Hand-over after Tuesday's visit to a technical college that trains water-main staff.

They want an air-driven pipe inspection robot on a tether. Students will run it, take it apart and repair it. With the sister colleges that makes five a year.

**Where it works**
- Water pipe of 100 mm bore, drained, walls still wet. Everything that enters the pipe must stand drips.
- It goes 5 m in, and must pull 40 N along the pipe to bring its lines with it.
- At least 1 m a minute.
- At a tee it must aim its nose into a 90-degree branch on any side, up and down included, and go in.
- It is launched from a trough 350 mm long; the trailing lines and anything on them may hang out.
- No more than 600 g for everything that travels, the lines not counted.

**What it connects to**
- Bench air at 500 kPa, through 4 mm tube.
- Bench supply of 12 V, 6 W at most.
- A computer with a serial line.
- Their own camera in the nose: 30 g, 20 mm across, 25 mm long. They fit it themselves.

**What they insist on**
- When the power is cut it must let go of the pipe, so that it can be drawn out by hand.
- Students should see as much as possible of what goes on inside.
- Worn parts are changed with hand tools; the college has little more than a bench and a drill press.

**Price:** they can pay about 1,200 euros apiece, so parts and shop time have to stay well under that.

**Our side:** the usual small equipment maker. We have lathes, mills, a laser cutter, printers, a press brake and an electronics bench. Outside we can get castings, mouldings, rubber goods, wire forms, circuit boards and catalogue parts for air and electrics.

The designer's answer:

## What 40 N in a wet pipe asks for

With a friction of about 0.32 on a wet wall, 40 N of pull needs 40 / 0.32 = 125 N pressed on the wall. That press must vanish when the power is cut. The nose must also be lifted: the front end weighs about 150 g and the camera 30 g, some 0.2 m ahead of the rear disk, so 0.18 kg × 9.81 × 0.2 m = 0.35 N m.

## How it moves and steers

| Layout | At the brief's limits | Verdict |
|---|---|---|
| Air motor and sprung wheels | Springs keep pressing 125 N with the power off; steering is extra | Fails the release |
| Two grippers, one stretching unit, one bending unit | A second 100 mm soft unit with two 9 mm end stacks makes about 409 mm | Too long for 350 mm |
| Two grippers, one soft body that stretches and bends | 291 mm | Chosen |

The rear holder grips, the body extends, the front holder grips, the rear lets go, and the body shortens and tows the lines. The length is 100 mm of free body, 24 mm of disk, clamp plate and spacer at each end, 50 mm to the rear screw ends and 93 mm to the nose tip.

## Three hoses that push, pull and aim

Each actuator is a silicone tube, 8 × 10 mm, in a gathered nylon sleeve of 13 mm bore. Air unfolds the sleeve and the rubber draws it back. It is bought by length: a moulded bellows needs a tool that five robots a year cannot pay for.

- **Push:** π/4 × 13² × 0.5 MPa = 66 N a hose, 199 N for three. The rubber takes an estimated 160 N at the full 140 mm stroke, which leaves about 40 N.
- **Pull:** only the rubber pulls. I estimate 40 N or more down to 24 mm of stroke, and less below. A loaded step therefore runs from 24 to 139 mm.
- **Aim:** the hoses stand 12 mm from the axis, 20.8 mm apart, so 19 mm sleeves clear each other by 1.8 mm. One full hose gives 66 N × 12 mm = 0.8 N m, about 0.6 after the rubber, against 0.35. A right angle needs one hose 18 × π/2 = 28 mm longer than the other two.

The front holder's air line must follow a gap that grows from 100 to 240 mm. It is coiled round the hoses, which also keeps them together.

## Keeping a soft hose on its plug

A plain barb would hold the tube but not the sleeve, which carries load at full stroke. Each plug has an 11.2 mm bead between two 11 mm seats, one in the end disk and one in the clamp plate. The screws wedge tube and cloth on the bead. A pocket in the disk, 15 mm across and 2 mm deep, takes the silicone that is squeezed aside.

## Gripping without pistons

Four radial pistons of 10 mm would give 39 N each, but eight sealed cylinders cost too much. Instead each holder bends one length of the same hose into a ring on a single tee. Five hooks hold it, and four free spans bow out. I expect 40 N a lobe, of which the silicone grip sheet takes 6: 4 × 34 × 0.32 = 44 N of hold.

Vented, the highest sheet lies 41.9 mm from the axis at its middle and 43.6 mm at its edges. The hooks and rear hoops reach 44 to 46 mm and act as skids. At the worst roll angle that leaves the sheet 0.4 mm off the wall, to be measured on the first holder. The lobes press the tee inward with about 23 N, so it lies in a saddle on the hub and its air fitting stays unloaded.

## Where the valves go

Valves on the bench mean five long tubes, each with 5 m × 4.9 mm² = 25 cm³ of air to fill and vent, and all of them to drag. I put five valves on one manifold close behind the robot, with one supply tube in the tether. They are three-port and normally closed, so each vents its actuator when unpowered. At 1 W a coil, plus 12 V × 0.04 A for the controller, the total is 5.5 W.

The robot tows all this by its air tubes. The shortest may take the whole 44 N at which a holder slips, plus 5 N of air thrust. Three-ridge barbs should hold about 65 N. The supply tube has a union nut, and the wires are left slack.

## A nose that is open in front

Two arches crossed at the tip would leave gaps of only 17.7 mm between their legs and stand in front of the lens, so a 20 mm camera could go in only before they were cemented. Four separate ribs, joined by a ring, leave an opening of 20.8 mm instead. The camera is pushed in from the front until its back rests on the ribs' ledges, 25 mm ahead of the nose base; its lens end is then level with the ring. A cable tie round the camera alone could turn with it between the ribs, so the tie also runs through a hole in one rib. It draws the camera against that rib, lies in notches in the other three, and is cut to free the camera. A spanner reaches the nuts of the nose base between the ribs.

## Materials and processes for five a year

| Pieces | Material | Process |
|---|---|---|
| Face plates, brackets, hooks, hoops | acetal | laser-cut from 3 mm sheet; inner plates tapped in a jig |
| End disks | acetal | milled, counterbored, tapped |
| Clamp plates | acrylic | laser-cut, countersunk |
| Hubs, manifold | acrylic | milled |
| Hose plugs | aluminium | turned |
| Tees | acetal | turned, then milled and tapped |
| Split collars | acetal | milled |
| Grip sheets | silicone | cut from 0.5 mm sheet |
| Nose base, ribs and ring | acrylic | laser-cut, ribs and ring cemented |
| Gallery plugs | acrylic | turned |
| Carrier board | FR4 | etched, drilled, soldered |

Laser cutting asks for flat pieces, so hooks and nose stand in slots 0.4 mm wider than the sheet. Acetal springs where hooks snap in; acrylic shows the air passages. An end disk's blank weighs 14 g in acetal and 27 g in aluminium, and the front one has to be lifted.

Hoses, valves, fittings, controller module, connectors and screws are bought.

## Building it, and getting back in

1. Drive nine screws into each bare disk; they stand as studs. Thread the hoses through both.
2. Push in the front plugs and close the front clamp plate with nuts and spacers, then stack the front holder on its four long screws.
3. Snap in the hooks, then fit the nose. Its base sits 0.3 mm in front of the tee hooks and keeps them from springing out.
4. Wind the coil, push in the rear plugs, and shut them and the coil's union under the rear clamp plate. Connect the tubes that pass the rear hub, and build that holder.
5. Connect valves and controller, test each channel under water with valves and board held clear of it, and tune the valve times in straight pipe.

## Check against the brief

The model does not yet include two things that this table asks for before release: covers for the valves and the board, and a path for the camera's lead.

| Target | Verdict |
|---|---|
| 100 mm bore | Met: 92 mm across the hoops |
| 350 mm trough | Met: 291 mm |
| 600 g | To be weighed: an estimated 520 g with valves, controller and camera leaves 80 g for the covers |
| 40 N pull, 5 m in | To be tested: 44 N of hold on paper; the body's pull falls below 40 N in the last 24 mm |
| 1 m/min | To be tested: 115 mm in about 4.1 s is 1.7 m/min, if the body moves at 100 mm/s and the lobes at 40 |
| 90-degree branch | To be tested: the torque suffices on paper on three sides with one full hose, at 45 mm of stroke, and on three more with two, which stretch the body by some 110 mm, so that about 0.5 of the 0.6 N m is needed; between them one hose is part-filled by pulsing its valve, but little is left at full stroke, where the pipe must carry the front; the stiff front end is 117 mm long, so its swing round the corner, and the rear holder's after it, must first be drawn to scale |
| Camera | Missed: it goes in from the front and is clamped, but its lead needs a path that follows the 140 mm stroke. The lead can leave through the nose base and the front hub; how it then passes the body and the rear holder must be worked out from its thickness, its least bend and its plug, which the college has to name. The branch test must be run with camera and lead fitted |
| 500 kPa, 4 mm tube | The tube fits; the hose clamps are still to be tested at 500 kPa |
| 12 V, 6 W, serial line | Serial line met: four tether wires reach the module's serial driver. Power to be measured with all five valves on: 5.5 W leaves only 8%, and the controller's 0.04 A is an estimate |
| Lets go without power | Met: every valve vents, and the stretched grip sheets draw each lobe off the wall with 6 N |
| Stands drips | Missed: valves and board are bare; before release they need clear covers that close underneath too and leave the manifold's exhaust open. Still to be worked out are drip-tight exits for six air tubes, ten coil leads and the tether's wires, within the 80 g that are left |
| Visible workings | Met in part: clamp plates, manifold and nose are clear; the hubs are too, but their rings hide them until a holder is taken apart |
| Hand-tool repair | Met with screwdriver, spanners, knife and silicone adhesive, but a new grip sheet means unstacking its holder and bonding, and a new body hose means unstacking both holders. Shut off and vent the bench air first: the closed valves keep 500 kPa in the supply tube with the power off |
| Price | Not costed; bought hose, flat laser-cut pieces and no moulds serve it, but parts and shop time must be added up against the 1,200 euros before release |

Other weak spots: there is no position sensor, so the gait runs on timing alone. The hose clamps depend on the thickness of the sleeve's cloth, so the first body should be measured and cycled. The air tubes are also the tow line, so one barb should be pull-tested.

design.py (build123d, millimetres) builds the pieces and their assembly, and ends with product, the parts list, where each made piece names the folder of its shop programs. Its other words: bodies: what moves as one, the first standing still; joins: how the copies of a body hold; joints: a tree, each at 0 in the pose drawn; after: joints that move first; holds_by: the pair that keeps a setting, or hand, or load; lifted: off the floor for this move; cables: drawn only; order: each copy with the way it comes from, and how far; show: about six seconds of the product at work; slings: cloth or cord fast to two bodies; in_place: wound, tied or threaded where it sits; yearly: how many are made in a year; spec: the ratings, loads, sizes and flows of such a product; drives: what moves each axis; tools: tool points with their payload. Part 1 of 2:

FILE: design.py
"""Pneumatic inchworm robot for 100 mm water pipes, with its valve unit and controller."""

import math

from build123d import *


REAR_HEADING, BODY_BEND, REAR_SHARE = 10, 14, 0.65
REAR_ROLL, BODY_TWIST = 30, 27
AXIS_HEIGHT, AXIS_RISE = 41.25, -1.16
VALVES_AT, VALVES_TURN = (-157.5, -114.5), -27
BOARD_AT, BOARD_TURN = (22, -210.5), -11.5

# Stock and fasteners
SHEET = 3
M3, M3_HOLE, M3_NUT, M2, M2_HOLE, M5 = 3, 3.4, 2.4, 2, 2.2, 5
SLOT_PLAY = 0.4
AIR_TUBE_D, AIR_TUBE_BORE, AIR_TUBE_BEND = 4, 2.5, 13.5
SEAL_W, SEAL_RECESS, SEAL_PROUD, SEAL_ROOM = {3: 0.55, 5: 1.1}, 0.8, 0.2, 1.5  # squeezed 20%, in a recess filled to 83%

# Actuator hose: a silicone tube in a gathered nylon sleeve
TUBE_BORE, TUBE_D, CLOTH = 8, 10, 0.7  # inside the ruffles
SLEEVE_BORE, BEAD_D, BEAD_LAND = 13, 11.2, 0.4  # on the bead of a plug or tee the tube is 12.7 across, so the sleeve slides over it unstretched
FOLD_OUTSIDE = ((0, 0.35), (0.1, 0.8), (0.33, 1), (0.67, 1), (0.9, 0.8))
FOLD_INSIDE = ((0.1, 0), (0.5, 1), (0.9, 0))
HOSE_R, SQUEEZE = TUBE_D / 2 + CLOTH, 0.1

# Sliding body; heights run outward from the inner face of a disk
FREE_LENGTH, STROKE, BEND_RANGE, BEND_STRETCH = 100, 140, 90, 45
SEAT_R, SEAT_ANGLES = 12, (0, 120, 240)
SLEEVE_D, NECK_LENGTH, BODY_RUFFLES = 19, 3, 44
TUFT_D, TUFT_END, TUFT_RUFFLES = 16.2, 15, 2
DISK_D, DISK_T = 46, 6
STACK = DISK_T + SHEET
SEAT_D, SEAT_CONE_D, SEAT_ROUND = 11, 14.8, 1.5  # narrower than the bead; the sleeve is gathered in it
SEAT_POCKET_D, SEAT_POCKET, SEAT_EDGE = 15, 2, 0.2  # in the disk, round a plug's bead: room for the silicone that the seats squeeze aside
RIM_R, INNER_R = 19.5, 12.5
SPACER_ANGLES, NUT_ANGLES, INNER_ANGLES = (30, 150, 270), (90, 210, 330), (60, 180, 300)
FEED_HOLE, FEED_COLLAR_D, FEED_COLLAR = 5, 6.5, 1.5  # the coil leaves through the middle of the rear stack, and ends on a barb union
FEED_RECESS_D, FEED_RECESS = 6.8, 1.6  # in the disk, under the clamp plate, for the union's collar
SPACER_LENGTH, SPACER_AF = 15, 5.5
PLUG_D, PLUG_NOSE, PLUG_CHAMFER, PORTED_END = 8, 1, 0.5, 8.5  # inside the hose
NIPPLE_D, NIPPLE_BARB_D, NIPPLE_TIP_D, NIPPLE_LENGTH, NIPPLE_BORE, NIPPLE_RIDGES = 2.9, 3.5, 2.4, 6, 1.6, (1, 2.5, 4)  # inside the air tubes
STRETCHED_D = 4.7  # an air tube on its barb
COIL_PITCH, COIL_FIRST, COIL_TURNS, COIL_R, COIL_LOBE, COIL_LEAD = 13, 8, 6, 20.3, 1.7, 0.5
# The coil's first turn and its last loop: angle from the top, radius, and distance from the rear disk; it starts under the body
COIL_START = ((-283, 1.3, 8.5), (-273, 5.9, 14.2), (-266, 11.2, 16.8), (-248, 22.4, 15.8), (-224, 29, 10.6), (-172, 27.4, 7.6), (-145, 22.2, 7.7),
              (-92, 22.1, 6.6), (-35, 20.2, 6.8), (28, 22.1, 10.7), (94, 22.7, 20.1), (148, 22.2, 19), (214, 18.5, 16))
COIL_LOOP = ((-150, 20.9, 93.8), (-120, 23.9, 95.4), (-90, 25.5, 99.2), (-55, 25.2, 101.8), (-26, 25.8, 103.8), (0, 27.6, 104.4), (24, 29.2, 109.2))

# Holders; +y points to the tee, z = 0 is the face that the spacers carry
PLATE_D, HUB_BORE = 55, 17.5
INNER_HOLE_D, HUB_TUBE_R = 22, 6  # the body's air tubes swing out here from the hub to their plugs
SCREW_SQUARE = 21
NOTCH_W, NOTCH_Y, GAP_W = 33, 14.5, 11
TONGUE_W, TONGUE_Y = 11, 24.5
WINDOW_R, WINDOW_ANGLES, SHORT_WINDOW_FROM = (18, 24), (200, 248), 228  # on the faces of the plates
SPARE_R, SPARE_D = 14, 3.5
HOOK_ANGLES, SLOT_EARS = (0, 180, 270), (1.7, 5.4)
REAR_HUB, FRONT_HUB, HUB_CORNER, HUB_CHAMFER = 29, 25, 3.2, 0.4  # between the plates
GRIP_T, GRIP_W = 0.5, 24  # clear silicone of 30 Shore A, which lies tight on each span
GRIP_ROOT, GRIP_ROOT_W, GRIP_TAPER_END, GRIP_HOLE, GRIP_CLEAR_D, GRIP_SQUEEZE = 9.3, 17.4, 17, 2.8, 5.8, 0.12  # under the plates
REAR_HALF, FRONT_HALF = REAR_HUB / 2 + SHEET, FRONT_HUB / 2 + SHEET
RING_R, RING_CORNER, RING_RADIAL, RING_AXIAL, RING_SWELL = 24.2, 16, 9.5, 12, 1.2
SHOULDER_R, SHOULDER_RADIAL, SPAN_RUFFLES, END_RUFFLES, END_TAPER = 11, 7, 11, 10, 7
LOBE_ANGLES, LOBE_STROKE = (45, 135, 315, 225), 18  # from 78 to 114 across
TEE_Y, TEE_D, TEE_W, TEE_FLAT = 30, 16, 10.4, 6.5
TEE_BORE, TEE_BARB_D, TEE_BEAD_AT, TEE_NOSE_D, TEE_TAP_DEPTH, TEE_DRILL_DEPTH = 3, 8.2, 4, 7.4, 6.5, 8
COLLAR_W, COLLAR_H, COLLAR_LENGTH, COLLAR_FLAT, COLLAR_SIDE = 23, 17, 9, 10, 4.5
COLLAR_BORE, COLLAR_SLIT, COLLAR_SCREW_AT, COLLAR_SCREW, COLLAR_SPOT_D = 11, 0.4, (8.8, 3), 10, 4.3
HOSE_WALL = (COLLAR_BORE - TEE_BARB_D) / 2
TEE_END = TEE_W / 2 + COLLAR_LENGTH
PORT_D, PORT_LENGTH, PORT_DEPTH, M5_STUB = 10, 12, 10, 5
SADDLE_W, SADDLE_L, SADDLE_ROOT, SADDLE_Y = 10, 19, 4.5, TEE_Y - PORT_D / 2 - 0.1  # on the hub, under the tee
BRACKET_W, BRACKET_GAP_Y, BRACKET_BRIDGE_R = 31, 22.6, 9.7
BRACKET_RELIEF = (14.6, 15)  # clears an air tube
TEE_HOOK_X, TEE_HOOK_TIP, TEE_HOOK_BAR, TEE_HOOK_REACH, TEE_HOOK_CORNER = 10, (20, 23), 3.5, 4.5, 12
TEE_HOOK_PLAY = 0.8  # over the collar: the bar dips 0.6 while the hook is spread
HOOP_R, HOOP_ARC, ARCH_R, ARCH_FOOT = 46, 36, 42.3, 32
HOOK_TIP, HOOK_LEG, CATCH = (21.5, 24), 3.5, 1.5
SPUR_TIP, SPUR_HEEL = (4.5, 33.3), (11.7, 28.4)
EAR, EAR_RIM, EAR_WINDOW_R, EAR_STEP = 11, 3, (24.5, 29.5, 30.5, 36.5), 1.7
REAR_SCREW, FRONT_SCREW, DISK_SCREW, SPACER_SCREW, PLATE_SCREW = 50, 55, 16, 16, 8
SPAN_CREST = math.sqrt(2) * (RING_R - RING_CORNER) + RING_CORNER + RING_RADIAL
END_CREST = (TEE_END + TEE_Y - SHOULDER_R) / math.sqrt(2) + SHOULDER_R + SHOULDER_RADIAL
# A grip sheet's loop: the crest of the hose under it, its inside radius, and the heads of plate screws that it must clear
SPAN_LOOP = (SPAN_CREST - SQUEEZE, RING_RADIAL + GRIP_T, [NUT_ANGLES[2] - LOBE_ANGLES[2]])
END_LOOP = (END_CREST - SQUEEZE, SHOULDER_RADIAL + GRIP_T, [])

# Guide nose
NOSE_BASE_D, NOSE_HOLE_D = 60, 16
NOSE_Z = 2 * FRONT_HALF + SHEET + 2 * M3_NUT
NOSE_LENGTH, NOSE_R, NOSE_STRAIGHT, NOSE_TIP_R, NOSE_CROWN = 51, 24, 16, 16, 1
NOSE_INNER_R, NOSE_TAB, NOSE_RING_R, NOSE_RING_ROOT = 14, (16, 22), 15.5, 13
CAMERA_D, CAMERA_ROOM_R, CAMERA_SEAT, CAMERA_LEDGE_R, CAMERA_LEDGE_FOOT = 20, 10.4, 25, 8, (21, 15)  # heights from the front of the nose base
CAMERA_TIE_AT, CAMERA_TIE_W, CAMERA_TIE_R, CAMERA_TIE_HOLE = 36, 3.2, 11.1, (14.1, 15.6)  # the ribs' notches and holes for the tie

# Valve unit; x runs along a valve from its pale end
VALVE_COUNT, VALVE_PITCH, VALVE_W, VALVE_H = 5, 10.5, 10, 14.5
VALVE_BODY, VALVE_COIL, VALVE_CAP, LEAD_PITCH, LEAD_Z = 14, 21, 9.5, 5, 9
VALVE_SCREW_AT, VALVE_SCREW, VALVE_SINK = (7.5, 3.5), 16, 2.5
EXHAUST_X, SUPPLY_X, VALVE_PORT_D, GASKET_T = 3.2, 11.8, 2, 0.5
BUTTON_X, BUTTON_D = 10.8, 3.6
ELBOW_D, ELBOW_H, ELBOW_HEAD, ELBOW_GROOVE, ELBOW_TURN, M3_STUB = 5, 5.5, 2, 2.6, 142, 2.8
MANIFOLD_X, MANIFOLD_W, MANIFOLD_H = (-2, 28), 57, 12  # under the valves
GALLERY_Z, M5_CORE, GALLERY_SEAT_D, GALLERY_SEAT, GALLERY_CHAMFER, CEMENT_GAP = 5, 4.2, 5, 4, 0.3, 0.06
INLET_Y, INLET_AF, INLET_THREAD, INLET_TAP_DEPTH = -5.25, 9, 10, 11.5
INLET_BOSS_D, INLET_BOSS, INLET_NUT_AF, INLET_NUT = 6, 3.5, 8, 8
SPIGOT_D, SPIGOT_RIDGE_D, SPIGOT_LENGTH = 2.6, 3, 5  # inside the inlet's nut
VALVE_TAP_DEPTH, VALVE_DRILL_DEPTH = 4.3, 5
VALVE_YS = [VALVE_PITCH * ((VALVE_COUNT - 1) / 2 - k) for k in range(VALVE_COUNT)]

# Controller
BOARD_L, BOARD_W, BOARD_T, BOARD_CUT, PIN_TAIL = 71, 42, 1.6, 8, 1.8
GRID, PIN, PIN_HOLE, CONTACT_GRIP = 2.54, 0.64, 1, 0.04  # 0.1 inch pin headers
MODULE_AT, MODULE_L, MODULE_W, MODULE_PINS, MODULE_ROWS, MODULE_LIFT = (7, 0), 40, 27, 13, 20.32, 11
CHIP_AT, CHIP, CRYSTAL_AT = (-3.5, 0), 10, (8, 0)
XH_PITCH, XH_W, XH_H, XH_PLUG_H = 2.5, 5.8, 7, 9.8  # JST XH
VALVE_SOCKETS, PAIR_SOCKET, SERIAL_SOCKET = ((-31.3, 7), (-31.3, -7)), (-20, -14), (30.5, -6.5)
JACK_AT, JACK_L, JACK_W, JACK_H, JACK_AXIS, JACK_PINS = (37, 6.5), 11, 7, 7.5, 4, (-9, -4)
LINK_PADS = ((-22.5, 4.5), (-14.5, 10.5))
TRANSISTORS = ((-26.2, 12.9), (-26.2, 4.3), (-26.2, -4.3), (-26.2, -12.9), (-15.2, -11))
BULK_CAP_AT = (-13, 16.5)
DIODE_X, RESISTOR_X, DRIVER_PITCH, SMALL_CAP_AT = -6, 5, 2.7, (21, 4.5)  # under the module
DC_PLUG_D, DC_PLUG_L, DC_BARREL_D, DC_BARREL_L = 7, 18, 3.5, 8  # DC plug 3.5 x 1.35
DC_NECK_D, DC_NECK = 5.5, 1.5
UNION_D, UNION_L, UNION_AT, UNION_TURN, UNION_SLOPE = 9, 24, (74, -222.8), 10, 24
SPARE_PLUG_AT = (58, -243)

# Tubes, wires and ties
WIRE_D, TUBE_TIE_D, WIRE_TIE_D, WRAP_D, WRAP_T, WRAP_LENGTH = 1.3, 12.6, 7.5, 7.4, 0.3, 26
WRAP_FLAGS = (((-17, 14), (5, 13)), ((4, 12), (8, 9)))  # the ends of each tape, stuck together: along the tether at their foot, and their tip
TETHER_TWIST, RIBBON_STEP = 28, 30
TETHER = ((92, -219), (120, -211), (134, -205.5), (144, -202), (170, -189), (190, -176.5))


def polar(r, angle):
    return r * math.cos(math.radians(angle)), r * math.sin(math.radians(angle))


def heading(t):
    return REAR_HEADING - BODY_BEND * (REAR_SHARE * (1 - (1 - t) ** 8) + (1 - REAR_SHARE) * t**8)


def spine(s):
    """The body's frame at s from the rear disk: z runs forward, x points to the first actuator."""
    t = min(max(s / FREE_LENGTH, 0), 1)
    steps = [polar(t * FREE_LENGTH / 20, heading(t * (k + 0.5) / 20)) for k in range(20)]
    upright = Location(Plane((0, 0, 0), x_dir=(0, 0, 1), z_dir=(1, 0, 0)))
    place = Pos(sum(x for x, y in steps) - FREE_LENGTH / 2, sum(y for x, y in steps)) * Rot(0, 0, heading(t))
    return place * upright * Rot(0, 0, REAR_ROLL - BODY_TWIST * t) * Pos(0, 0, s - t * FREE_LENGTH)


FLIP = Rot(180, 0, 0)
BODY = Pos(0, 0, AXIS_HEIGHT) * Rot(0, -AXIS_RISE, 0)
REAR_END, FRONT_END = BODY * spine(0) * FLIP, BODY * spine(FREE_LENGTH)
REAR = REAR_END * Rot(0, 0, NUT_ANGLES[1] - 90) * Pos(0, 0, STACK + SPACER_LENGTH)
FRONT = FRONT_END * Rot(0, 0, SPACER_ANGLES[0] - 90) * Pos(0, 0, STACK + SPACER_LENGTH)
REAR_MID, FRONT_MID = REAR * Pos(0, 0, REAR_HALF), FRONT * Pos(0, 0, FRONT_HALF)
VALVES = Pos(*VALVES_AT) * Rot(0, 0, VALVES_TURN)
VALVE_SEATS = [VALVES * Pos(0, y, MANIFOLD_H + GASKET_T) for y in VALVE_YS]
ELBOW_SEATS = [seat * Pos(EXHAUST_X, 0, VALVE_H) * Rot(0, 0, ELBOW_TURN) for seat in VALVE_SEATS]
ELBOW_FACES, ELBOW_BARB = (Pos(0, 0, 0), Pos(0, 0, ELBOW_H) * FLIP), Pos(ELBOW_D / 2, 0, ELBOW_H / 2) * Rot(0, 90, 0)
INLET = VALVES * Pos(MANIFOLD_X[1], INLET_Y, GALLERY_Z) * Rot(0, 90, 0)
BOARD = Pos(*BOARD_AT, PIN_TAIL) * Rot(0, 0, BOARD_TURN)
BOARD_TOP = BOARD * Pos(0, 0, BOARD_T)
MODULE = BOARD_TOP * Pos(*MODULE_AT, MODULE_LIFT)
FEED = REAR_END * Pos(0, 0, DISK_T - FEED_COLLAR)
HOLDER_SCREWS = [(x * SCREW_SQUARE / 2, y * SCREW_SQUARE / 2) for y in (1, -1) for x in (1, -1)]
SPACER_HOLES = [polar(RIM_R, a) for a in NUT_ANGLES]
DISK_HOLES = [polar(RIM_R, a) for a in SPACER_ANGLES + NUT_ANGLES] + [polar(INNER_R, a) for a in INNER_ANGLES]
SEATS = [polar(SEAT_R, a) for a in SEAT_ANGLES]


def section(place, r, across=None):
    """A round or oval section of a hose."""
    plane = Plane(place)
    return Face(Wire([Edge.make_ellipse(r, across, plane) if across else Edge.make_circle(r, plane)]))


def folds(start, end, count, shape):
    """Places along a gathered length, each with its share of the ruffle's height."""
    pitch = (end - start) / count
    rows = [(start + pitch * (k + along), rise) for k in range(count) for along, rise in shape]
    return ([(start, 0)] if shape[0][0] else []) + rows + [(end, shape[0][1])]


def half_section(points, plane=Plane.XZ):
    with BuildSketch(plane) as sketch:
        Polygon(*points, align=None)
    return sketch.sketch


# Sliding body


def bead(radius, bulging=False):
    """(height, radius) of a plug's bead, or of a layer that lies over it; the outer layers bulge into the disk's pocket."""
    rise = (BEAD_D - PLUG_D) / 2
    foot, top = BEAD_LAND / 2 + rise, BEAD_LAND / 2
    bulge = SEAT_POCKET + SEAT_EDGE - foot if bulging else 0
    return [(DISK_T - foot - bulge, radius), (DISK_T - top - bulge, radius + rise), (DISK_T + top, radius + rise), (DISK_T + foot, radius)]


def plug_outline(end):
    r = PLUG_D / 2
    rows = [(-PLUG_NOSE, r - PLUG_CHAMFER), (PLUG_CHAMFER - PLUG_NOSE, r), *bead(r), (end - PLUG_CHAMFER, r), (end, r - PLUG_CHAMFER)]
    return [(radius, z) for z, radius in rows]


def make_blind_plug():
    with BuildPart() as plug:
        revolve(half_section([(0, -PLUG_NOSE), *plug_outline(TUFT_END), (0, TUFT_END)]), Axis.Z)
    return plug.part


def nipple_outline(start):
    """A barb of three ridges for 4 x 2.5 air tube, from its root to its tip."""
    shank, crest = NIPPLE_D / 2, NIPPLE_BARB_D / 2
    ridges = [row for z in NIPPLE_RIDGES for row in ((shank, start + z - (crest - shank)), (crest, start + z))]
    return [(shank, start), *ridges, (NIPPLE_TIP_D / 2, start + NIPPLE_LENGTH)]


def make_ported_plug():
    with BuildPart() as plug:
        bore = NIPPLE_BORE / 2
        revolve(half_section([(bore, -PLUG_NOSE), *plug_outline(PORTED_END), *nipple_outline(PORTED_END), (bore, PORTED_END + NIPPLE_LENGTH)]), Axis.Z)
    return plug.part


def actuator_sections(k, end_rows, free_rows):
    """Sections of body actuator k: the rear end, the free length, and the front end."""
    rows = [(-z, r) for z, r in end_rows[::-1]] + free_rows + [(FREE_LENGTH + z, r) for z, r in end_rows]
    return [section(spine(s) * Pos(*SEATS[k]), r) for s, r in rows]


def make_body_tube(k):
    inside, outside = PLUG_D / 2 - SQUEEZE, SEAT_D / 2 + SQUEEZE - CLOTH
    stations = [NECK_LENGTH + (FREE_LENGTH - 2 * NECK_LENGTH) * n / 10 for n in range(11)]
    with BuildPart() as tube:
        for grip, free, mode in ((outside, TUBE_D / 2, Mode.ADD), (inside, TUBE_BORE / 2, Mode.SUBTRACT)):
            ends = [(0, grip), *bead(grip, bulging=mode == Mode.ADD), (TUFT_END, grip)]
            loft(actuator_sections(k, ends, [(s, free) for s in stations]), ruled=True, clean=False, mode=mode)
    return tube.part


def make_body_sleeve(k):
    """It keeps its woven bore between the disks and over the beads, and is gathered in the seats."""
    depth = (SLEEVE_D - SLEEVE_BORE) / 2 - CLOTH
    with BuildPart() as sleeve:
        for wall, shape, mode in ((CLOTH, FOLD_OUTSIDE, Mode.ADD), (0, FOLD_INSIDE, Mode.SUBTRACT)):
            r = SEAT_D / 2 + SQUEEZE - CLOTH + wall
            free = [(s, SLEEVE_BORE / 2 + wall + rise * depth) for s, rise in folds(NECK_LENGTH, FREE_LENGTH - NECK_LENGTH, BODY_RUFFLES, shape)]
            loft(actuator_sections(k, [(0, r), *bead(r, bulging=True)[:2]], free), ruled=True, clean=False, mode=mode)
    return sleeve.part


def make_sleeve_tuft():
    """The sleeve's end: it is wedged under the clamp plate, and flares beyond it."""
    root = SEAT_D / 2 + SQUEEZE - CLOTH
    outside, inside = ([(r, z) for z, r in bead(root + wall, bulging=True)[1:]] + [(root + wall + rise * (TUFT_D / 2 - root - CLOTH), z) for z, rise in folds(STACK, TUFT_END, TUFT_RUFFLES, shape)]
                       for wall, shape in ((CLOTH, FOLD_OUTSIDE), (0, FOLD_INSIDE)))
    with BuildPart() as tuft:
        revolve(half_section(outside + inside[::-1]), Axis.Z)
    return tuft.part


def make_end_disk():
    """Its nine screws are driven into tapped holes before the hoses are there, and stand as studs."""
    with BuildPart() as disk:
        with BuildSketch():
            Circle(DISK_D / 2)
            Circle(FEED_HOLE / 2, mode=Mode.SUBTRACT)
        extrude(amount=DISK_T)
        with Locations(Plane.XY.offset(DISK_T)):
            Hole(FEED_RECESS_D / 2, FEED_RECESS)
            with Locations(*SEATS):
                Hole(SEAT_POCKET_D / 2, SEAT_POCKET)
        with Locations(*[(x, y, DISK_T - SEAT_POCKET) for x, y in SEATS]):
            CounterSinkHole(SEAT_D / 2, SEAT_D / 2 + SEAT_EDGE, counter_sink_angle=90)
        fillet([edge for wire in disk.faces().sort_by(Axis.Z)[0].inner_wires() for edge in wire.edges()], SEAT_ROUND)  # the hoses bend over these edges
        with Locations(*[(x, y, DISK_T) for x, y in DISK_HOLES]):
            Hole(M3 / 2)
    return disk.part


def make_clamp_plate():
    with BuildPart() as plate:
        with BuildSketch():
            Circle(DISK_D / 2)
            Circle(FEED_HOLE / 2, mode=Mode.SUBTRACT)
            with Locations(*DISK_HOLES):
                Circle(M3_HOLE / 2, mode=Mode.SUBTRACT)
        extrude(amount=SHEET)
        with Locations(*[Pos(x, y) * FLIP for x, y in SEATS]):
            CounterSinkHole(SEAT_D / 2, SEAT_CONE_D / 2, counter_sink_angle=90)
    return plate.part


def coil_point(angle, r, s):
    roll = REAR_ROLL - BODY_TWIST * min(max(s / FREE_LENGTH, 0), 1)
    return (spine(s) * Pos(*polar(r, angle - roll))).position


def tangent_arcs(curve, count):
    """Pairs of tangent arcs that follow a curve."""
    arcs = []
    for k in range(count):
        p, q, s, t = curve @ (k / count), curve @ ((k + 1) / count), curve % (k / count), curve % ((k + 1) / count)
        chord, along, turn = q - p, (q - p).dot(s + t), 2 * (1 - s.dot(t))
        reach = (math.sqrt(along**2 + turn * chord.dot(chord)) - along) / turn
        middle = (p + q + (s - t) * reach) / 2
        arcs.append(Edge.make_tangent_arc(p, s, middle))
        arcs.append(Edge.make_tangent_arc(middle, arcs[-1] % 1, q))
    return arcs


def make_coil():
    """The air line to the front holder: it comes out between two sleeves, wraps all three, then loops over the front disk. No bend is under 12 in radius."""
    barb, port = BODY.inverse() * FEED * FLIP, BODY.inverse() * FRONT_PORT
    start, first = ((barb * Pos(0, 0, z)).position for z in (NIPPLE_LENGTH, NIPPLE_LENGTH + COIL_LEAD))
    stretched = [(r - SQUEEZE, z) for r, z in nipple_outline(0)[:-1]] + [(AIR_TUBE_BORE / 2, NIPPLE_LENGTH), (AIR_TUBE_D / 2, NIPPLE_LENGTH), (STRETCHED_D / 2, NIPPLE_RIDGES[-1]), (STRETCHED_D / 2, 0)]
    last, end = (port * Pos(0, 0, PORT_LENGTH + COIL_LEAD)).position, (port * Pos(0, 0, PORT_LENGTH - PORT_DEPTH)).position
    points = [coil_point(*row) for row in COIL_START]
    for angle in range(240, 360 * COIL_TURNS + 181, 20):
        s = COIL_FIRST + COIL_PITCH * angle / 360
        seat = angle - REAR_ROLL + BODY_TWIST * s / FREE_LENGTH
        points.append(coil_point(angle, COIL_R + COIL_LOBE * math.cos(math.radians(3 * seat)), s))
    points += [coil_point(*row) for row in COIL_LOOP]
    curve = Edge.make_spline([first, *points, last], [(first - start).normalized(), (end - last).normalized()], scale=False)
    with BuildPart() as coil:
        with BuildLine() as path:
            Line(start, first)
            add(tangent_arcs(curve, 10 * (COIL_TURNS + 1)))
            Line(last, end)
        with BuildSketch(Plane(start, z_dir=first - start)):
            Circle(AIR_TUBE_D / 2)
            Circle(AIR_TUBE_BORE / 2, mode=Mode.SUBTRACT)
        sweep(path=path.wire())
        revolve(half_section(stretched, Plane(barb * Rot(90, 0, 0))), Axis(barb), clean=False)
    return coil.part


# Holders

REAR_TEE, FRONT_TEE = REAR_MID * Pos(0, TEE_Y), FRONT_MID * Pos(0, TEE_Y) * Rot(0, 180, 0)
REAR_PORT, FRONT_PORT = REAR_TEE * Pos(0, 0, TEE_FLAT), FRONT_TEE * Pos(0, 0, TEE_FLAT)


def face_plate(hole_d, screw_d, window_from):
    """What the two plates of a holder share: screw holes, hook slots, windows, and the notch for the tee."""
    with BuildSketch() as window:
        with BuildLine():
            arcs = [CenterArc((0, 0), r, window_from, WINDOW_ANGLES[1] - window_from) for r in WINDOW_R]
            Line(arcs[0] @ 0, arcs[1] @ 0)
            Line(arcs[0] @ 1, arcs[1] @ 1)
        make_face()
        mirror(about=Plane.YZ)
    with BuildSketch() as plate:
        Circle(PLATE_D / 2)
        Circle(hole_d / 2, mode=Mode.SUBTRACT)
        add(window.sketch, mode=Mode.SUBTRACT)
        with Locations((0, NOTCH_Y)):
            Rectangle(NOTCH_W, PLATE_D, align=(Align.CENTER, Align.MIN), mode=Mode.SUBTRACT)
        with Locations(*HOLDER_SCREWS):
            Circle(screw_d / 2, mode=Mode.SUBTRACT)
        with Locations(*[Rot(0, 0, a) * Pos(HOOK_TIP[0] - SLOT_PLAY / 2) for a in HOOK_ANGLES]):
            Rectangle(HOOK_TIP[1] - HOOK_TIP[0] + SLOT_PLAY, SHEET + SLOT_PLAY, align=(Align.MIN, Align.CENTER), mode=Mode.SUBTRACT)
            Rectangle(*SLOT_EARS, align=(Align.MIN, Align.CENTER), mode=Mode.SUBTRACT)
    return plate.sketch


def make_outer_plate():
    with BuildPart() as plate:
        with BuildSketch():
            add(face_plate(HUB_BORE, M3_HOLE, WINDOW_ANGLES[0]))
            Rectangle(GAP_W, PLATE_D, align=(Align.CENTER, Align.MIN), mode=Mode.SUBTRACT)
            with Locations(*[polar(SPARE_R, a) for a in HOOK_ANGLES]):
                Circle(SPARE_D / 2, mode=Mode.SUBTRACT)
        extrude(amount=SHEET)
    return plate.part


def make_inner_plate():
    """The four long screws stand in tapped holes, so that the rest of the holder is stacked on them."""
    with BuildPart() as plate:
        with BuildSketch():
            add(face_plate(INNER_HOLE_D, M3, SHORT_WINDOW_FROM))
            with Locations((0, NOTCH_Y)):
                Rectangle(TONGUE_W, TONGUE_Y - NOTCH_Y, align=(Align.CENTER, Align.MIN))
            with Locations(*SPACER_HOLES):
                Circle(M3_HOLE / 2, mode=Mode.SUBTRACT)
        extrude(amount=SHEET)
    return plate.part


def hub_length(between_plates):
    return between_plates - 2 * (GRIP_T - GRIP_SQUEEZE)


def hub(between_plates):
    """The nuts clamp the ends of the grip sheets between its faces and the plates, however thick the sheet is.
    The tee's body lies in its saddle, between the two collars and under the tee hooks: the saddle takes the 23 N with which the lobes press it inward, and the port carries nothing."""
    side = SCREW_SQUARE + 2 * HUB_CORNER
    with BuildPart() as block:
        with BuildSketch():
            RectangleRounded(side, side, HUB_CORNER)
            Circle(HUB_BORE / 2, mode=Mode.SUBTRACT)
            with Locations(*HOLDER_SCREWS):
                Circle(M3_HOLE / 2, mode=Mode.SUBTRACT)
        extrude(amount=hub_length(between_plates) / 2, both=True)
        chamfer([edge for face in block.faces().filter_by(Axis.Z) for wire in face.inner_wires() for edge in wire.edges()], HUB_CHAMFER)
        with BuildSketch():
            with Locations((0, side / 2)):
                Rectangle(SADDLE_W, SADDLE_Y - side / 2, align=(Align.CENTER, Align.MIN))
                Rectangle(SADDLE_W + 2 * SADDLE_ROOT, SADDLE_ROOT, align=(Align.CENTER, Align.MIN))
            with Locations(*[(x * (SADDLE_W / 2 + SADDLE_ROOT), side / 2 + SADDLE_ROOT) for x in (1, -1)]):
                Circle(SADDLE_ROOT, mode=Mode.SUBTRACT)
        extrude(amount=SADDLE_L / 2, both=True)
        with Locations((0, TEE_Y)):
            Cylinder(TEE_D / 2, side, rotation=(0, 90, 0), mode=Mode.SUBTRACT)
    return block.part


def make_rear_hub():
    return hub(REAR_HUB)


def make_front_hub():
    return hub(FRONT_HUB)


def bracket_outline():
    """Two legs for the long screws, a seat for the port, and slots for the tee hooks."""
    leg = (BRACKET_W - GAP_W) / 2
    with BuildSketch() as outline:
        with Locations((0, SCREW_SQUARE / 2)):
            Rectangle(BRACKET_W, TEE_Y - SCREW_SQUARE / 2, align=(Align.CENTER, Align.MIN))
        with Locations(*HOLDER_SCREWS[:2]):
            Circle(leg / 2)
            Circle(M3_HOLE / 2, mode=Mode.SUBTRACT)
        Rectangle(GAP_W, 2 * BRACKET_GAP_Y, mode=Mode.SUBTRACT)
        with Locations((0, TEE_Y)):
            Circle((PORT_D + SLOT_PLAY) / 2, mode=Mode.SUBTRACT)
        with Locations(*[(side * TEE_HOOK_X, sum(TEE_HOOK_TIP) / 2) for side in (1, -1)]):
            Rectangle(SHEET + SLOT_PLAY, TEE_HOOK_TIP[1] - TEE_HOOK_TIP[0] + SLOT_PLAY, mode=Mode.SUBTRACT)
    return outline.sketch


def make_tee_bracket():
    with BuildPart() as bracket:
        with BuildSketch():
            with Locations((0, TEE_Y)):
                Circle(BRACKET_BRIDGE_R)
            Rectangle(GAP_W, 2 * BRACKET_GAP_Y, mode=Mode.INTERSECT)
            add(bracket_outline())
        extrude(amount=SHEET)
    return bracket.part


def make_inner_tee_bracket():
    with BuildPart() as bracket:
        with BuildSketch():
            add(bracket_outline())
            Rectangle(BRACKET_RELIEF[0], 2 * BRACKET_RELIEF[1], mode=Mode.SUBTRACT)
        extrude(amount=SHEET)
    return bracket.part


def catch(face, tip):
    """A hook's tip, with its lead-in; it springs into a slot in that face."""
    return [(face, tip[0]), (face - CATCH, tip[0] + 1.2 * CATCH), (face - CATCH, tip[1]), (face, tip[1])]


def tee_hook(half):
    face, under = half + SHEET, TEE_Y + COLLAR_H / 2 + TEE_HOOK_PLAY
    end, top = face + TEE_HOOK_REACH, under + TEE_HOOK_BAR
    inside, knee = end - SHEET, TEE_HOOK_TIP[0] + TEE_HOOK_REACH
    with BuildPart() as hook:
        with BuildSketch():
            with BuildLine():
                FilletPolyline((0, top), (end, top), (end, knee), radius=TEE_HOOK_CORNER)
                JernArc((end, knee), (0, -1), TEE_HOOK_REACH, -90)
                Polyline(*catch(face, TEE_HOOK_TIP), (inside, knee))
                FilletPolyline((inside, knee), (inside, under), (0, under), radius=TEE_HOOK_CORNER - SHEET)
                mirror(about=Plane.YZ)
            make_face()
        extrude(amount=SHEET / 2, both=True)
    return hook.part


def make_rear_tee_hook():
    return tee_hook(REAR_HALF)


def make_front_tee_hook():
    return tee_hook(FRONT_HALF)


def hoop_height(x):
    return HOOP_R - HOOP_ARC + math.sqrt(HOOP_ARC**2 - x**2)


def hook_outline(half, end):
    """An arch over the ring with two spurs that pinch it; x runs along the robot, y outward."""
    foot = (half - 2, ARCH_FOOT)
    with BuildSketch() as outline:
        with BuildLine():
            RadiusArc((0, HOOP_R), (end, hoop_height(end)), HOOP_ARC)
            Polyline((end, hoop_height(end)), (end, HOOK_TIP[0]), *catch(half, HOOK_TIP), (half, PLATE_D / 2 + SQUEEZE), (half - SHEET, PLATE_D / 2 + SQUEEZE), SPUR_HEEL, SPUR_TIP, foot)
            TangentArc((0, ARCH_R), foot, tangent=(1, 0))
            mirror(about=Plane.YZ)
        make_face()
    return outline.sketch


def make_hook():
    with BuildPart() as hook:
        extrude(hook_outline(FRONT_HALF, FRONT_HALF + HOOK_LEG), SHEET / 2, both=True)
    return hook.part


def make_guard_hoop():
    leg, rim = REAR_HALF + HOOK_LEG, REAR_HALF + EAR - EAR_RIM
    low, step, knee, peak = EAR_WINDOW_R
    window = [(leg, low), (rim, low), (rim, knee), (leg - EAR_STEP, peak), (leg - EAR_STEP, step + 1), (leg, step)]
    with BuildPart() as hoop:
        with BuildSketch():
            add(hook_outline(REAR_HALF, REAR_HALF + EAR))
            Polygon(*window, align=None, mode=Mode.SUBTRACT)
            Polygon(*[(-x, y) for x, y in window[::-1]], align=None, mode=Mode.SUBTRACT)
        extrude(amount=SHEET / 2, both=True)
    return hoop.part


def tee_bead(lift):
    """(radius, distance from the tee's body) along a barb up to the crest of its bead, or along a layer that lies so far over it."""
    shank, crest = TEE_BARB_D / 2 + lift, BEAD_D / 2 + lift
    foot, rise = TEE_BEAD_AT - lift * math.tan(math.radians(22.5)), crest - shank
    return [(shank, 0), (shank, foot), (crest, foot + rise), (crest, TEE_BEAD_AT + rise + BEAD_LAND)]


def tee_outline():
    """(radius, distance from the middle) along one half of the tee."""
    return [(r, TEE_W / 2 + z) for r, z in ((TEE_D / 2, 0), *tee_bead(0), (TEE_NOSE_D / 2, COLLAR_LENGTH))]


def make_tee():
    """The port screws straight into it, finger tight and a sixth of a turn, and seals on the flat."""
    half = [*tee_outline(), (TEE_BORE / 2, TEE_END)]
    with BuildPart() as tee:
        revolve(half_section([(x, r) for r, x in half] + [(-x, r) for r, x in half[::-1]], Plane.XY), Axis.X)
        with Locations((0, 0, TEE_FLAT)):
            Box(TEE_W, TEE_D, TEE_D, align=(Align.CENTER, Align.CENTER, Align.MIN), mode=Mode.SUBTRACT)
            CounterBoreHole(M5_CORE / 2, M5 / 2, TEE_TAP_DEPTH, TEE_DRILL_DEPTH)
    return tee.part


def collar_outline():
    """Half a collar, seen along the hose."""
    right = [(COLLAR_FLAT / 2, COLLAR_H / 2), (COLLAR_W / 2, COLLAR_SIDE), (COLLAR_W / 2, COLLAR_SLIT / 2)]
    return [(-x, y) for x, y in right[::-1]] + right


def collar_half():
    """Two halves are screwed together behind the tee's bead. The bead is wider than their bore, so a pull wedges sleeve and tube in their cone."""
    bore = tee_bead(HOSE_WALL)[:3]
    with BuildPart() as half:
        with BuildSketch():
            Polygon(*collar_outline()[::-1], align=None)
        extrude(amount=COLLAR_LENGTH)
        revolve(half_section([(0, 0), *bore, (bore[-1][0], COLLAR_LENGTH), (0, COLLAR_LENGTH)]), Axis.Z, mode=Mode.SUBTRACT)
    return half.part


COLLAR_SCREWS = [Pos(side * COLLAR_SCREW_AT[0], COLLAR_SIDE, COLLAR_SCREW_AT[1]) * Rot(-90, 0, 0) for side in (1, -1)]


def make_collar():
    with BuildPart() as collar:
        add(collar_half())
        with Locations(*COLLAR_SCREWS):
            Hole(M2_HOLE / 2)
            Cylinder(COLLAR_SPOT_D / 2, COLLAR_H / 2, align=(Align.CENTER, Align.CENTER, Align.MIN), mode=Mode.SUBTRACT)
    return collar.part


def make_collar_base():
    with BuildPart() as base:
        add(collar_half())
        with Locations(*COLLAR_SCREWS):
            Hole(M2 / 2)
    return base.part


def span_path():
    """The ring's centre line between two hooks."""
    with BuildLine() as path:
        FilletPolyline((RING_R, 0), (RING_R, -RING_R), (0, -RING_R), radius=RING_CORNER)
    return path.wire()


def end_path():
    """The ring's centre line from a side hook to the tee's barb."""
    wide, low = TEE_END + SHOULDER_R, TEE_Y - SHOULDER_R
    turn = ((RING_R + wide) / 2, low / 2)
    with BuildLine() as path:
        first = TangentArc((RING_R, 0), turn, tangent=(0, 1))
        TangentArc(turn, (wide, low), tangent=first % 1)
        JernArc((wide, low), (0, 1), SHOULDER_R, 90)
    return path.wire()


def ring_section(path, s, r, rise, between_plates, radial=RING_RADIAL):
    """The ruffles bulge more along the robot than toward the pipe, and midway between two hooks they press on the grip sheet's sides."""
    t = s / path.length
    place = Location(Plane(path @ t, x_dir=(0, 0, 1), z_dir=path % t))
    axial = RING_AXIAL + (between_plates / 2 - GRIP_T + SQUEEZE - RING_AXIAL) * min(RING_SWELL * math.sin(math.pi * t), 1)
    return section(place, r + rise * (axial - HOSE_R), r + rise * (radial - HOSE_R))


def ring_hose(path, outside, inside):
    """The sleeve between two rows of sections, and the tube that its ruffles stand on."""
    with BuildPart() as hose:
        loft(outside, ruled=True, clean=False)
        loft(inside, ruled=True, clean=False, mode=Mode.SUBTRACT)
        with BuildSketch(Plane(path @ 0, z_dir=path % 0)):
            Circle(TUBE_D / 2)
            Circle(TUBE_BORE / 2, mode=Mode.SUBTRACT)
        sweep(path=path, clean=False)
    return hose.part


SLEEVE_FACES = ((HOSE_R, FOLD_OUTSIDE), (TUBE_D / 2 - SQUEEZE, FOLD_INSIDE))


def make_hose_span(between_plates):
    """A ring's hose is one length; each of its four spans bows out by itself."""
    path = span_path()
    return ring_hose(path, *([ring_section(path, s, r, rise, between_plates) for s, rise in folds(0, path.length, SPAN_RUFFLES, shape)] for r, shape in SLEEVE_FACES))


def make_hose_end(between_plates):
    """Its ruffles flatten round the tight shoulder; then it is stretched over the nose of the tee's barb."""
    path = end_path()
    free, (crest, crest_at) = path.length, tee_bead(0)[-1]
    on_crest, over = Location(Plane((TEE_W / 2 + crest_at, TEE_Y, 0), x_dir=(0, 0, 1), z_dir=(-1, 0, 0))), crest + HOSE_WALL + SQUEEZE

    def flattened(s, r, rise):
        radial = RING_RADIAL + (SHOULDER_RADIAL - RING_RADIAL) * min(s / (TEE_Y - SHOULDER_R), 1)
        return ring_section(path, s, r, rise * math.sqrt(min(max(free - s, 0) / END_TAPER, 1)), between_plates, radial)

    outside, inside = ([flattened(s, r, rise) for s, rise in folds(0, free, END_RUFFLES, shape)] for r, shape in SLEEVE_FACES)
    with BuildPart() as hose:
        add(ring_hose(path, [*outside, section(on_crest, over, over)], inside), clean=False)
        with Locations(on_crest * FLIP):
            Cone(crest - SQUEEZE, TUBE_BORE / 2, COLLAR_LENGTH - crest_at, align=(Align.CENTER, Align.CENTER, Align.MIN), mode=Mode.SUBTRACT)
    return hose.part


def make_hose_cuff():
    """The end of a ring's hose, squeezed between the collar and the back of the bead."""
    with BuildPart() as cuff:
        revolve(half_section(tee_bead(HOSE_WALL + SQUEEZE) + tee_bead(-SQUEEZE)[::-1]), Axis.Z)
    return cuff.part


def grip_tail(reach, heads):
    """One half of a grip sheet, flat; x runs outward from the robot's axis. It is threaded on a long screw, which places it until the nuts clamp it."""
    side = [(GRIP_ROOT, GRIP_ROOT_W / 2), (GRIP_TAPER_END, GRIP_W / 2), (reach, GRIP_W / 2)]
    with BuildSketch() as tail:
        Polygon(*[(x, -y) for x, y in side], *side[::-1], align=None)
        with Locations((SCREW_SQUARE / math.sqrt(2), 0)):
            Circle(GRIP_HOLE / 2, mode=Mode.SUBTRACT)
        for angle in heads:
            with Locations(polar(RIM_R, angle)):
                Circle(GRIP_CLEAR_D / 2, mode=Mode.SUBTRACT)
    return tail.sketch


def grip_sheet(between_plates, crest, radius, heads):
    """It lies on the vented hose, inside the hooks, and draws its lobe back in after each grip.
    Silicone adhesive, worked into the weave of the one ruffle at the crest, bonds it over 4 x 12; the other ruffles unfold under it"""
    with BuildPart() as sheet:
        with BuildSketch(Plane.XZ):
            RectangleRounded(2 * (crest + GRIP_T), between_plates, radius + GRIP_T)
            RectangleRounded(2 * crest, between_plates - 2 * GRIP_T, radius, mode=Mode.SUBTRACT)
        extrude(amount=GRIP_W, both=True)
        extrude(grip_tail(HOOP_R, heads), between_plates, both=True, mode=Mode.INTERSECT)
    return sheet.part


def make_rear_grip_sheet():
    return grip_sheet(REAR_HUB, *SPAN_LOOP)


def make_front_grip_sheet():
    return grip_sheet(FRONT_HUB, *SPAN_LOOP)


def make_rear_long_grip_sheet():
    return grip_sheet(REAR_HUB, *END_LOOP)


def make_front_long_grip_sheet():
    return grip_sheet(FRONT_HUB, *END_LOOP)


# Guide nose


def make_nose_base():
    with BuildPart() as base:
        with BuildSketch():
            Circle(NOSE_BASE_D / 2)
            Circle(NOSE_HOLE_D / 2, mode=Mode.SUBTRACT)
            with Locations(*HOLDER_SCREWS):
                Circle(M3_HOLE / 2, mode=Mode.SUBTRACT)
            with PolarLocations(sum(NOSE_TAB) / 2, 4):
                Rectangle(NOSE_TAB[1] - NOSE_TAB[0] + SLOT_PLAY, SHEET + SLOT_PLAY, mode=Mode.SUBTRACT)
        extrude(amount=SHEET)
    return base.part


def make_nose_rib():
    """Four ribs leave the front open: the camera's back rests on their ledges. The tie runs through the hole of one, and lies in the notches of the others."""
    tip, under_ring = (NOSE_TIP_R, NOSE_LENGTH - NOSE_CROWN), NOSE_LENGTH - NOSE_CROWN - SHEET
    high, low = CAMERA_TIE_AT + CAMERA_TIE_W / 2, CAMERA_TIE_AT - CAMERA_TIE_W / 2
    front = [tip, (NOSE_RING_ROOT, NOSE_LENGTH), (NOSE_RING_ROOT, under_ring), (CAMERA_ROOM_R, under_ring)]
    notch = [(CAMERA_ROOM_R, high), (CAMERA_TIE_R, high), (CAMERA_TIE_R, low), (CAMERA_ROOM_R, low)]
    ledge = [(CAMERA_ROOM_R, CAMERA_SEAT), (CAMERA_LEDGE_R, CAMERA_SEAT), (CAMERA_LEDGE_R, CAMERA_LEDGE_FOOT[0]), (NOSE_INNER_R, CAMERA_LEDGE_FOOT[1])]
    foot = [(NOSE_INNER_R, 0), (NOSE_TAB[0], 0), (NOSE_TAB[0], -SHEET), (NOSE_TAB[1], -SHEET), (NOSE_TAB[1], 0), (NOSE_R, 0), (NOSE_R, NOSE_STRAIGHT)]
    with BuildPart() as rib:
        with BuildSketch():
            with BuildLine():
                TangentArc((NOSE_R, NOSE_STRAIGHT), tip, tangent=(0, 1))
                Polyline(*front, *notch, *ledge, *foot)
            make_face()
            with Locations((sum(CAMERA_TIE_HOLE) / 2, CAMERA_TIE_AT)):
                Rectangle(CAMERA_TIE_HOLE[1] - CAMERA_TIE_HOLE[0], CAMERA_TIE_W, mode=Mode.SUBTRACT)
        extrude(amount=SHEET / 2, both=True)
    return rib.part


def make_nose_ring():
    """It braces the tips of the ribs, and the camera passes through it."""
    with BuildPart() as ring:
        with BuildSketch():
            Circle(NOSE_RING_R)
            Circle(CAMERA_ROOM_R, mode=Mode.SUBTRACT)
            with PolarLocations(NOSE_RING_ROOT - SLOT_PLAY / 2, 4):
                Rectangle(NOSE_RING_R, SHEET + SLOT_PLAY, align=(Align.MIN, Align.CENTER), mode=Mode.SUBTRACT)
        extrude(amount=SHEET)
    return ring.part


# Valve unit


def make_manifold():
    """Two galleries run under the five valves: supply, plugged at both ends, and exhaust, open at one."""
    with BuildPart() as block:
        with Locations((MANIFOLD_X[0], 0)):
            Box(MANIFOLD_X[1] - MANIFOLD_X[0], MANIFOLD_W, MANIFOLD_H, align=(Align.MIN, Align.CENTER, Align.MIN))
        ends = [Pos(x, side * MANIFOLD_W / 2, GALLERY_Z) * Rot(-90 * side, 0, 0) for x in (EXHAUST_X, SUPPLY_X) for side in (1, -1)]
        with Locations(*ends):
            CounterBoreHole(M5_CORE / 2, GALLERY_SEAT_D / 2, GALLERY_SEAT, MANIFOLD_W / 2)
        with Locations(VALVES.inverse() * INLET):
            CounterBoreHole(M5_CORE / 2, M5 / 2, INLET_TAP_DEPTH, MANIFOLD_X[1] - SUPPLY_X)
        with Locations(*[(x, y, MANIFOLD_H) for x in (EXHAUST_X, SUPPLY_X) for y in VALVE_YS]):
            Hole(VALVE_PORT_D / 2, MANIFOLD_H - GALLERY_Z)
        with Locations(*[(VALVE_SCREW_AT[0], y + side * VALVE_SCREW_AT[1], MANIFOLD_H) for y in VALVE_YS for side in (1, -1)]):
            CounterBoreHole(1.25 / 2, 1.6 / 2, VALVE_TAP_DEPTH, VALVE_DRILL_DEPTH)  # M1.6
    return block.part


def make_valve_body():
    """Unpowered: the outlet on top is open to the exhaust, and the supply is shut."""
    with BuildPart() as body:
        Box(VALVE_BODY, VALVE_W, VALVE_H, align=(Align.MIN, Align.CENTER, Align.MIN))
        chamfer(body.edges().filter_by(Axis.Z).group_by(Axis.X)[0], 0.5)
        with Locations(*[(VALVE_SCREW_AT[0], side * VALVE_SCREW_AT[1], VALVE_H) for side in (1, -1)]):
            CounterBoreHole(1.8 / 2, 3.4 / 2, VALVE_SINK)
        with Locations((EXHAUST_X, 0, VALVE_H)):
            CounterBoreHole(VALVE_PORT_D / 2, M3 / 2, 4)
        with Locations((BUTTON_X, 0, VALVE_H)):
            Hole(BUTTON_D / 2, 2)
        with Locations(Pos(SUPPLY_X, 0) * FLIP):
            Hole(VALVE_PORT_D / 2, 4)
    return body.part


def make_valve_coil():
    with BuildPart() as coil:
        with Locations((VALVE_BODY, 0)):
            Box(VALVE_COIL, VALVE_W, VALVE_H, align=(Align.MIN, Align.CENTER, Align.MIN))
        fillet(coil.edges().filter_by(Axis.X), 0.8)
        with Locations((VALVE_BODY + VALVE_COIL, 0, 1.5)):
            Box(VALVE_CAP, VALVE_W - 1, VALVE_H - 2.5, align=(Align.MIN, Align.CENTER, Align.MIN))
        chamfer(coil.faces().sort_by(Axis.X)[-1].edges(), 0.5)
    return coil.part


def make_valve_button():
    with BuildPart() as button:
        Cylinder(BUTTON_D / 2, 2.3, align=(Align.CENTER, Align.CENTER, Align.MIN))
        fillet(button.edges().sort_by(Axis.Z)[-1], 0.3)
    return button.part


def make_valve_gasket():
    with BuildPart() as gasket:
        with BuildSketch():
            Rectangle(VALVE_BODY, VALVE_W, align=(Align.MIN, Align.CENTER))
            with Locations((EXHAUST_X, 0), (SUPPLY_X, 0), *[(VALVE_SCREW_AT[0], side * VALVE_SCREW_AT[1]) for side in (1, -1)]):
                Circle(VALVE_PORT_D / 2, mode=Mode.SUBTRACT)
        extrude(amount=-GASKET_T - SQUEEZE)
    return gasket.part


# Fittings and fasteners


def seal_ring(thread_d, squeeze=0, room=SEAL_ROOM):
    """The recess in a fitting's shoulder, or the rubber ring in it, which stands proud by what is squeezed."""
    outside = thread_d / 2 + SEAL_W[thread_d] * SEAL_ROOM
    inside = outside - SEAL_W[thread_d] * room
    with BuildPart() as ring:
        revolve(half_section([(inside, -squeeze), (outside, -squeeze), (outside, SEAL_RECESS), (inside, SEAL_RECESS)]), Axis.Z)
    return ring.part


def make_seal(thread_d):
    return seal_ring(thread_d, SEAL_PROUD, 1)


def make_elbow():
    """The body of a swivel elbow: it is aimed, and then its hollow stud clamps it between two seals."""
    axis = ELBOW_H / 2
    with BuildPart() as elbow:
        Cylinder(ELBOW_D / 2, ELBOW_H, align=(Align.CENTER, Align.CENTER, Align.MIN))
        barb = [(x, r) for r, x in nipple_outline(ELBOW_D / 2)]
        revolve(half_section([(0, 0), (0, NIPPLE_D / 2), *barb, (barb[-1][0], 0)], Plane.XY.offset(axis)), Axis((0, 0, axis), (1, 0, 0)))
        Hole(M3 / 2)
        with Locations((0, 0, axis)):
            Cylinder((M3 + ELBOW_D) / 4, ELBOW_GROOVE, mode=Mode.SUBTRACT)
        with Locations(Pos(0, 0, axis) * Rot(0, 90, 0)):
            Cylinder(NIPPLE_BORE / 2, 2 * ELBOW_D, align=(Align.CENTER, Align.CENTER, Align.MIN), mode=Mode.SUBTRACT)
        with Locations(*ELBOW_FACES):
            add(seal_ring(M3), mode=Mode.SUBTRACT)
    return elbow.part


def make_elbow_stud():
    with BuildPart() as stud:
        with BuildSketch(Plane.XY.offset(ELBOW_H)):
            RegularPolygon(ELBOW_D / 2, 6, major_radius=False, rotation=30)
        extrude(amount=ELBOW_HEAD)
        chamfer(stud.faces().sort_by(Axis.Z)[-1].edges(), 0.3)
        with Locations((0, 0, ELBOW_H)):
            Cylinder(M3 / 2, ELBOW_H + M3_STUB, align=(Align.CENTER, Align.CENTER, Align.MAX))
        with Locations((0, 0, ELBOW_H / 2)):
            Cylinder(NIPPLE_BORE / 2, ELBOW_D, rotation=(0, 90, 0), mode=Mode.SUBTRACT)
        with Locations((0, 0, ELBOW_H - SEAL_RECESS)):
            Cylinder(NIPPLE_BORE / 2 + 0.1, 2 * ELBOW_H, align=(Align.CENTER, Align.CENTER, Align.MAX), mode=Mode.SUBTRACT)
    return stud.part


def make_feed_union():
    """Its collar is shut in between the rear disk and the clamp plate, which take the coil's pull and the tow."""
    half = [(FEED_COLLAR_D / 2, 0), *nipple_outline(0), (NIPPLE_BORE / 2, NIPPLE_LENGTH)]
    with BuildPart() as union:
        revolve(half_section([(r, FEED_COLLAR + z) for r, z in half] + [(r, -z) for r, z in half[::-1]]), Axis.Z)
    return union.part

def make_inlet_barb():
    root, ridge, tip = (SHEET + INLET_BOSS + SPIGOT_LENGTH * k / 2 for k in range(3))
    spigot = [(SPIGOT_D / 2, root), (SPIGOT_D / 2, ridge - 0.5), (SPIGOT_RIDGE_D / 2, ridge), (NIPPLE_TIP_D / 2, tip)]
    with BuildPart() as barb:
        with BuildSketch():
            RegularPolygon(INLET_AF / 2, 6, major_radius=False, rotation=30)
        extrude(amount=SHEET)
        Cylinder(M5 / 2, INLET_THREAD, align=(Align.CENTER, Align.CENTER, Align.MAX))
        revolve(half_section([(0, SHEET), (INLET_BOSS_D / 2, SHEET), (INLET_BOSS_D / 2, root), *spigot, (0, tip)]), Axis.Z)
        Hole(NIPPLE_BORE / 2)
        add(seal_ring(M5), mode=Mode.SUBTRACT)
    return barb.part


def make_inlet_nut():
    """Its cone pinches the supply tube on the barb's ridge: this one tube tows the tether."""
    ridge = INLET_BOSS + SPIGOT_LENGTH / 2
    with BuildPart() as nut:
        with BuildSketch():
            RegularPolygon(INLET_NUT_AF / 2, 6, major_radius=False, rotation=30)
        extrude(amount=INLET_NUT)
        bore = [(INLET_BOSS_D / 2, 0), (INLET_BOSS_D / 2, ridge - 1.5), (AIR_TUBE_D / 2, ridge - 0.5), (AIR_TUBE_D / 2, INLET_NUT)]
        revolve(half_section([(0, 0), *bore, (0, INLET_NUT)]), Axis.Z, mode=Mode.SUBTRACT)
    return nut.part


def push_in_outline(d, mouth):
    """The release ring and the tube's seat of a push-in port."""
    r, tube = d / 2, AIR_TUBE_D / 2
    return [(r, mouth - 2.5), (r - 1.5, mouth - 2.5), (r - 1.5, mouth - 1.5), (r - 0.2, mouth - 1.5), (r - 0.2, mouth - 0.4), (r - 0.6, mouth),
            (tube + 0.4, mouth), (tube, mouth - 0.4), (tube, mouth - PORT_DEPTH), (AIR_TUBE_BORE / 2, mouth - PORT_DEPTH)]


def make_push_in_port():
    with BuildPart() as port:
        revolve(half_section([(AIR_TUBE_BORE / 2, -M5_STUB), (M5 / 2, -M5_STUB), (M5 / 2, 0), (PORT_D / 2, 0), *push_in_outline(PORT_D, PORT_LENGTH)]), Axis.Z)
        add(seal_ring(M5), mode=Mode.SUBTRACT)
    return port.part


def make_air_union():
    half = push_in_outline(UNION_D, UNION_L / 2)
    with BuildPart() as union:
        revolve(half_section(half + [(r, -z) for r, z in half[::-1]]), Axis.Z)
    return union.part


def make_pan_screw(d, length):
    head_d, head_h = {3: (5.6, 2.4), 2: (4, 1.6), 1.6: (3.2, 1.3)}[d]
    with BuildPart() as screw:
        Cylinder(head_d / 2, head_h, align=(Align.CENTER, Align.CENTER, Align.MIN))
        fillet(screw.edges().sort_by(Axis.Z)[-1], head_h * 0.55)
        Cylinder(d / 2, length, align=(Align.CENTER, Align.CENTER, Align.MAX))
        chamfer(screw.edges().sort_by(Axis.Z)[0], d * 0.12)
        with BuildSketch(Plane.XY.offset(head_h)):
            Rectangle(d * 0.9, d * 0.22)
            Rectangle(d * 0.22, d * 0.9)
        extrude(amount=-head_h * 0.6, mode=Mode.SUBTRACT)
    return screw.part


def make_hex(length):
    """An M3 nut, or a spacer that is tapped through."""
    corner, flat = SPACER_AF / math.sqrt(3) + 0.1, SPACER_AF / 2 - 0.05
    with BuildPart() as nut:
        with BuildSketch():
            RegularPolygon(SPACER_AF / 2, 6, major_radius=False, rotation=30)
        extrude(amount=length)
        revolve(half_section([(1.5, 0), (flat, 0), (corner, 0.35), (corner, length - 0.35), (flat, length), (1.5, length)]), Axis.Z, mode=Mode.INTERSECT)
    return nut.part


def make_gallery_plug():
    """Cemented into the end of a gallery."""
    with BuildPart() as plug:
        Cylinder((GALLERY_SEAT_D - CEMENT_GAP) / 2, GALLERY_SEAT, align=(Align.CENTER, Align.CENTER, Align.MAX))
        chamfer(plug.edges().sort_by(Axis.Z)[0], GALLERY_CHAMFER)
    return plug.part


def make_cable_tie(bundle_d):
    with BuildPart() as tie:
        with BuildSketch():
            Circle(bundle_d / 2 + 1)
            with Locations((bundle_d / 2 + 2, 0)):
                RectangleRounded(4, 4.5, 0.6)
            Circle(bundle_d / 2, mode=Mode.SUBTRACT)
        extrude(amount=1.6, both=True)
    return tie.part


def make_camera_tie():
    """It draws the camera against the rib through whose hole it runs; x points to that rib."""
    r, shift, web = CAMERA_D / 2, CAMERA_ROOM_R - CAMERA_D / 2, CAMERA_TIE_HOLE[0]
    turn = math.atan2(SHEET / 2, web - shift) + math.acos(r / math.hypot(web - shift, SHEET / 2))

    def loop(grow):
        x, y = polar(r + grow, math.degrees(turn))
        knee_x, knee_y = web + grow, SHEET / 2 + grow * math.tan(turn / 2)
        with BuildSketch() as face:
            with BuildLine():
                Polyline((shift + x, -y), (knee_x, -knee_y), (knee_x, knee_y), (shift + x, y))
                ThreePointArc((shift + x, y), (shift - r - grow, 0), (shift + x, -y))
            make_face()
        return face.sketch

    with BuildPart() as tie:
        with BuildSketch():
            add(loop(1))
            with Locations(Pos(shift, 0) * Rot(0, 0, 135) * Pos(r + 2, 0)):
                RectangleRounded(4, 4.5, 0.6)
            add(loop(0), mode=Mode.SUBTRACT)
        extrude(amount=CAMERA_TIE_W / 2, both=True)
    return tie.part


def make_tether_wrap(foot, tip):
    with BuildPart() as wrap:
        with BuildSketch():
            Circle(WRAP_D / 2 + WRAP_T)
            Circle(WRAP_D / 2, mode=Mode.SUBTRACT)
        extrude(amount=WRAP_LENGTH / 2, both=True)
        extrude(half_section([*[(z, (WRAP_D + WRAP_T) / 2) for z in foot], tip], Plane.ZY), WRAP_T / 2, both=True)
    return wrap.part


# Controller


def socket_pins(ways):
    return [(0, XH_PITCH * ((ways - 1) / 2 - k)) for k in range(ways)]


def header_pins():
    return [(GRID * (k - (MODULE_PINS - 1) / 2), side * GRID / 2) for k in range(MODULE_PINS) for side in (-1, 1)]


def board_outline():
    x, y = BOARD_L / 2, BOARD_W / 2
    right = [(x - BOARD_CUT, -y), (x, BOARD_CUT - y), (x, y - BOARD_CUT), (x - BOARD_CUT, y)]
    return right + [(-u, -v) for u, v in right]


def make_carrier_board():
    holes = [(MODULE_AT[0] + x, MODULE_AT[1] + side * MODULE_ROWS / 2 + y) for side in (1, -1) for x, y in header_pins()]
    for (u, v), ways in [*((at, 4) for at in (*VALVE_SOCKETS, SERIAL_SOCKET)), (PAIR_SOCKET, 2)]:
        holes += [(u + x, v + y) for x, y in socket_pins(ways)]
    holes += [(JACK_AT[0] + x, JACK_AT[1]) for x in JACK_PINS]
    with BuildPart() as board:
        with BuildSketch():
            Polygon(*board_outline(), align=None)
            with Locations(*holes):
                Circle(PIN_HOLE / 2, mode=Mode.SUBTRACT)
        extrude(amount=BOARD_T)
    return board.part
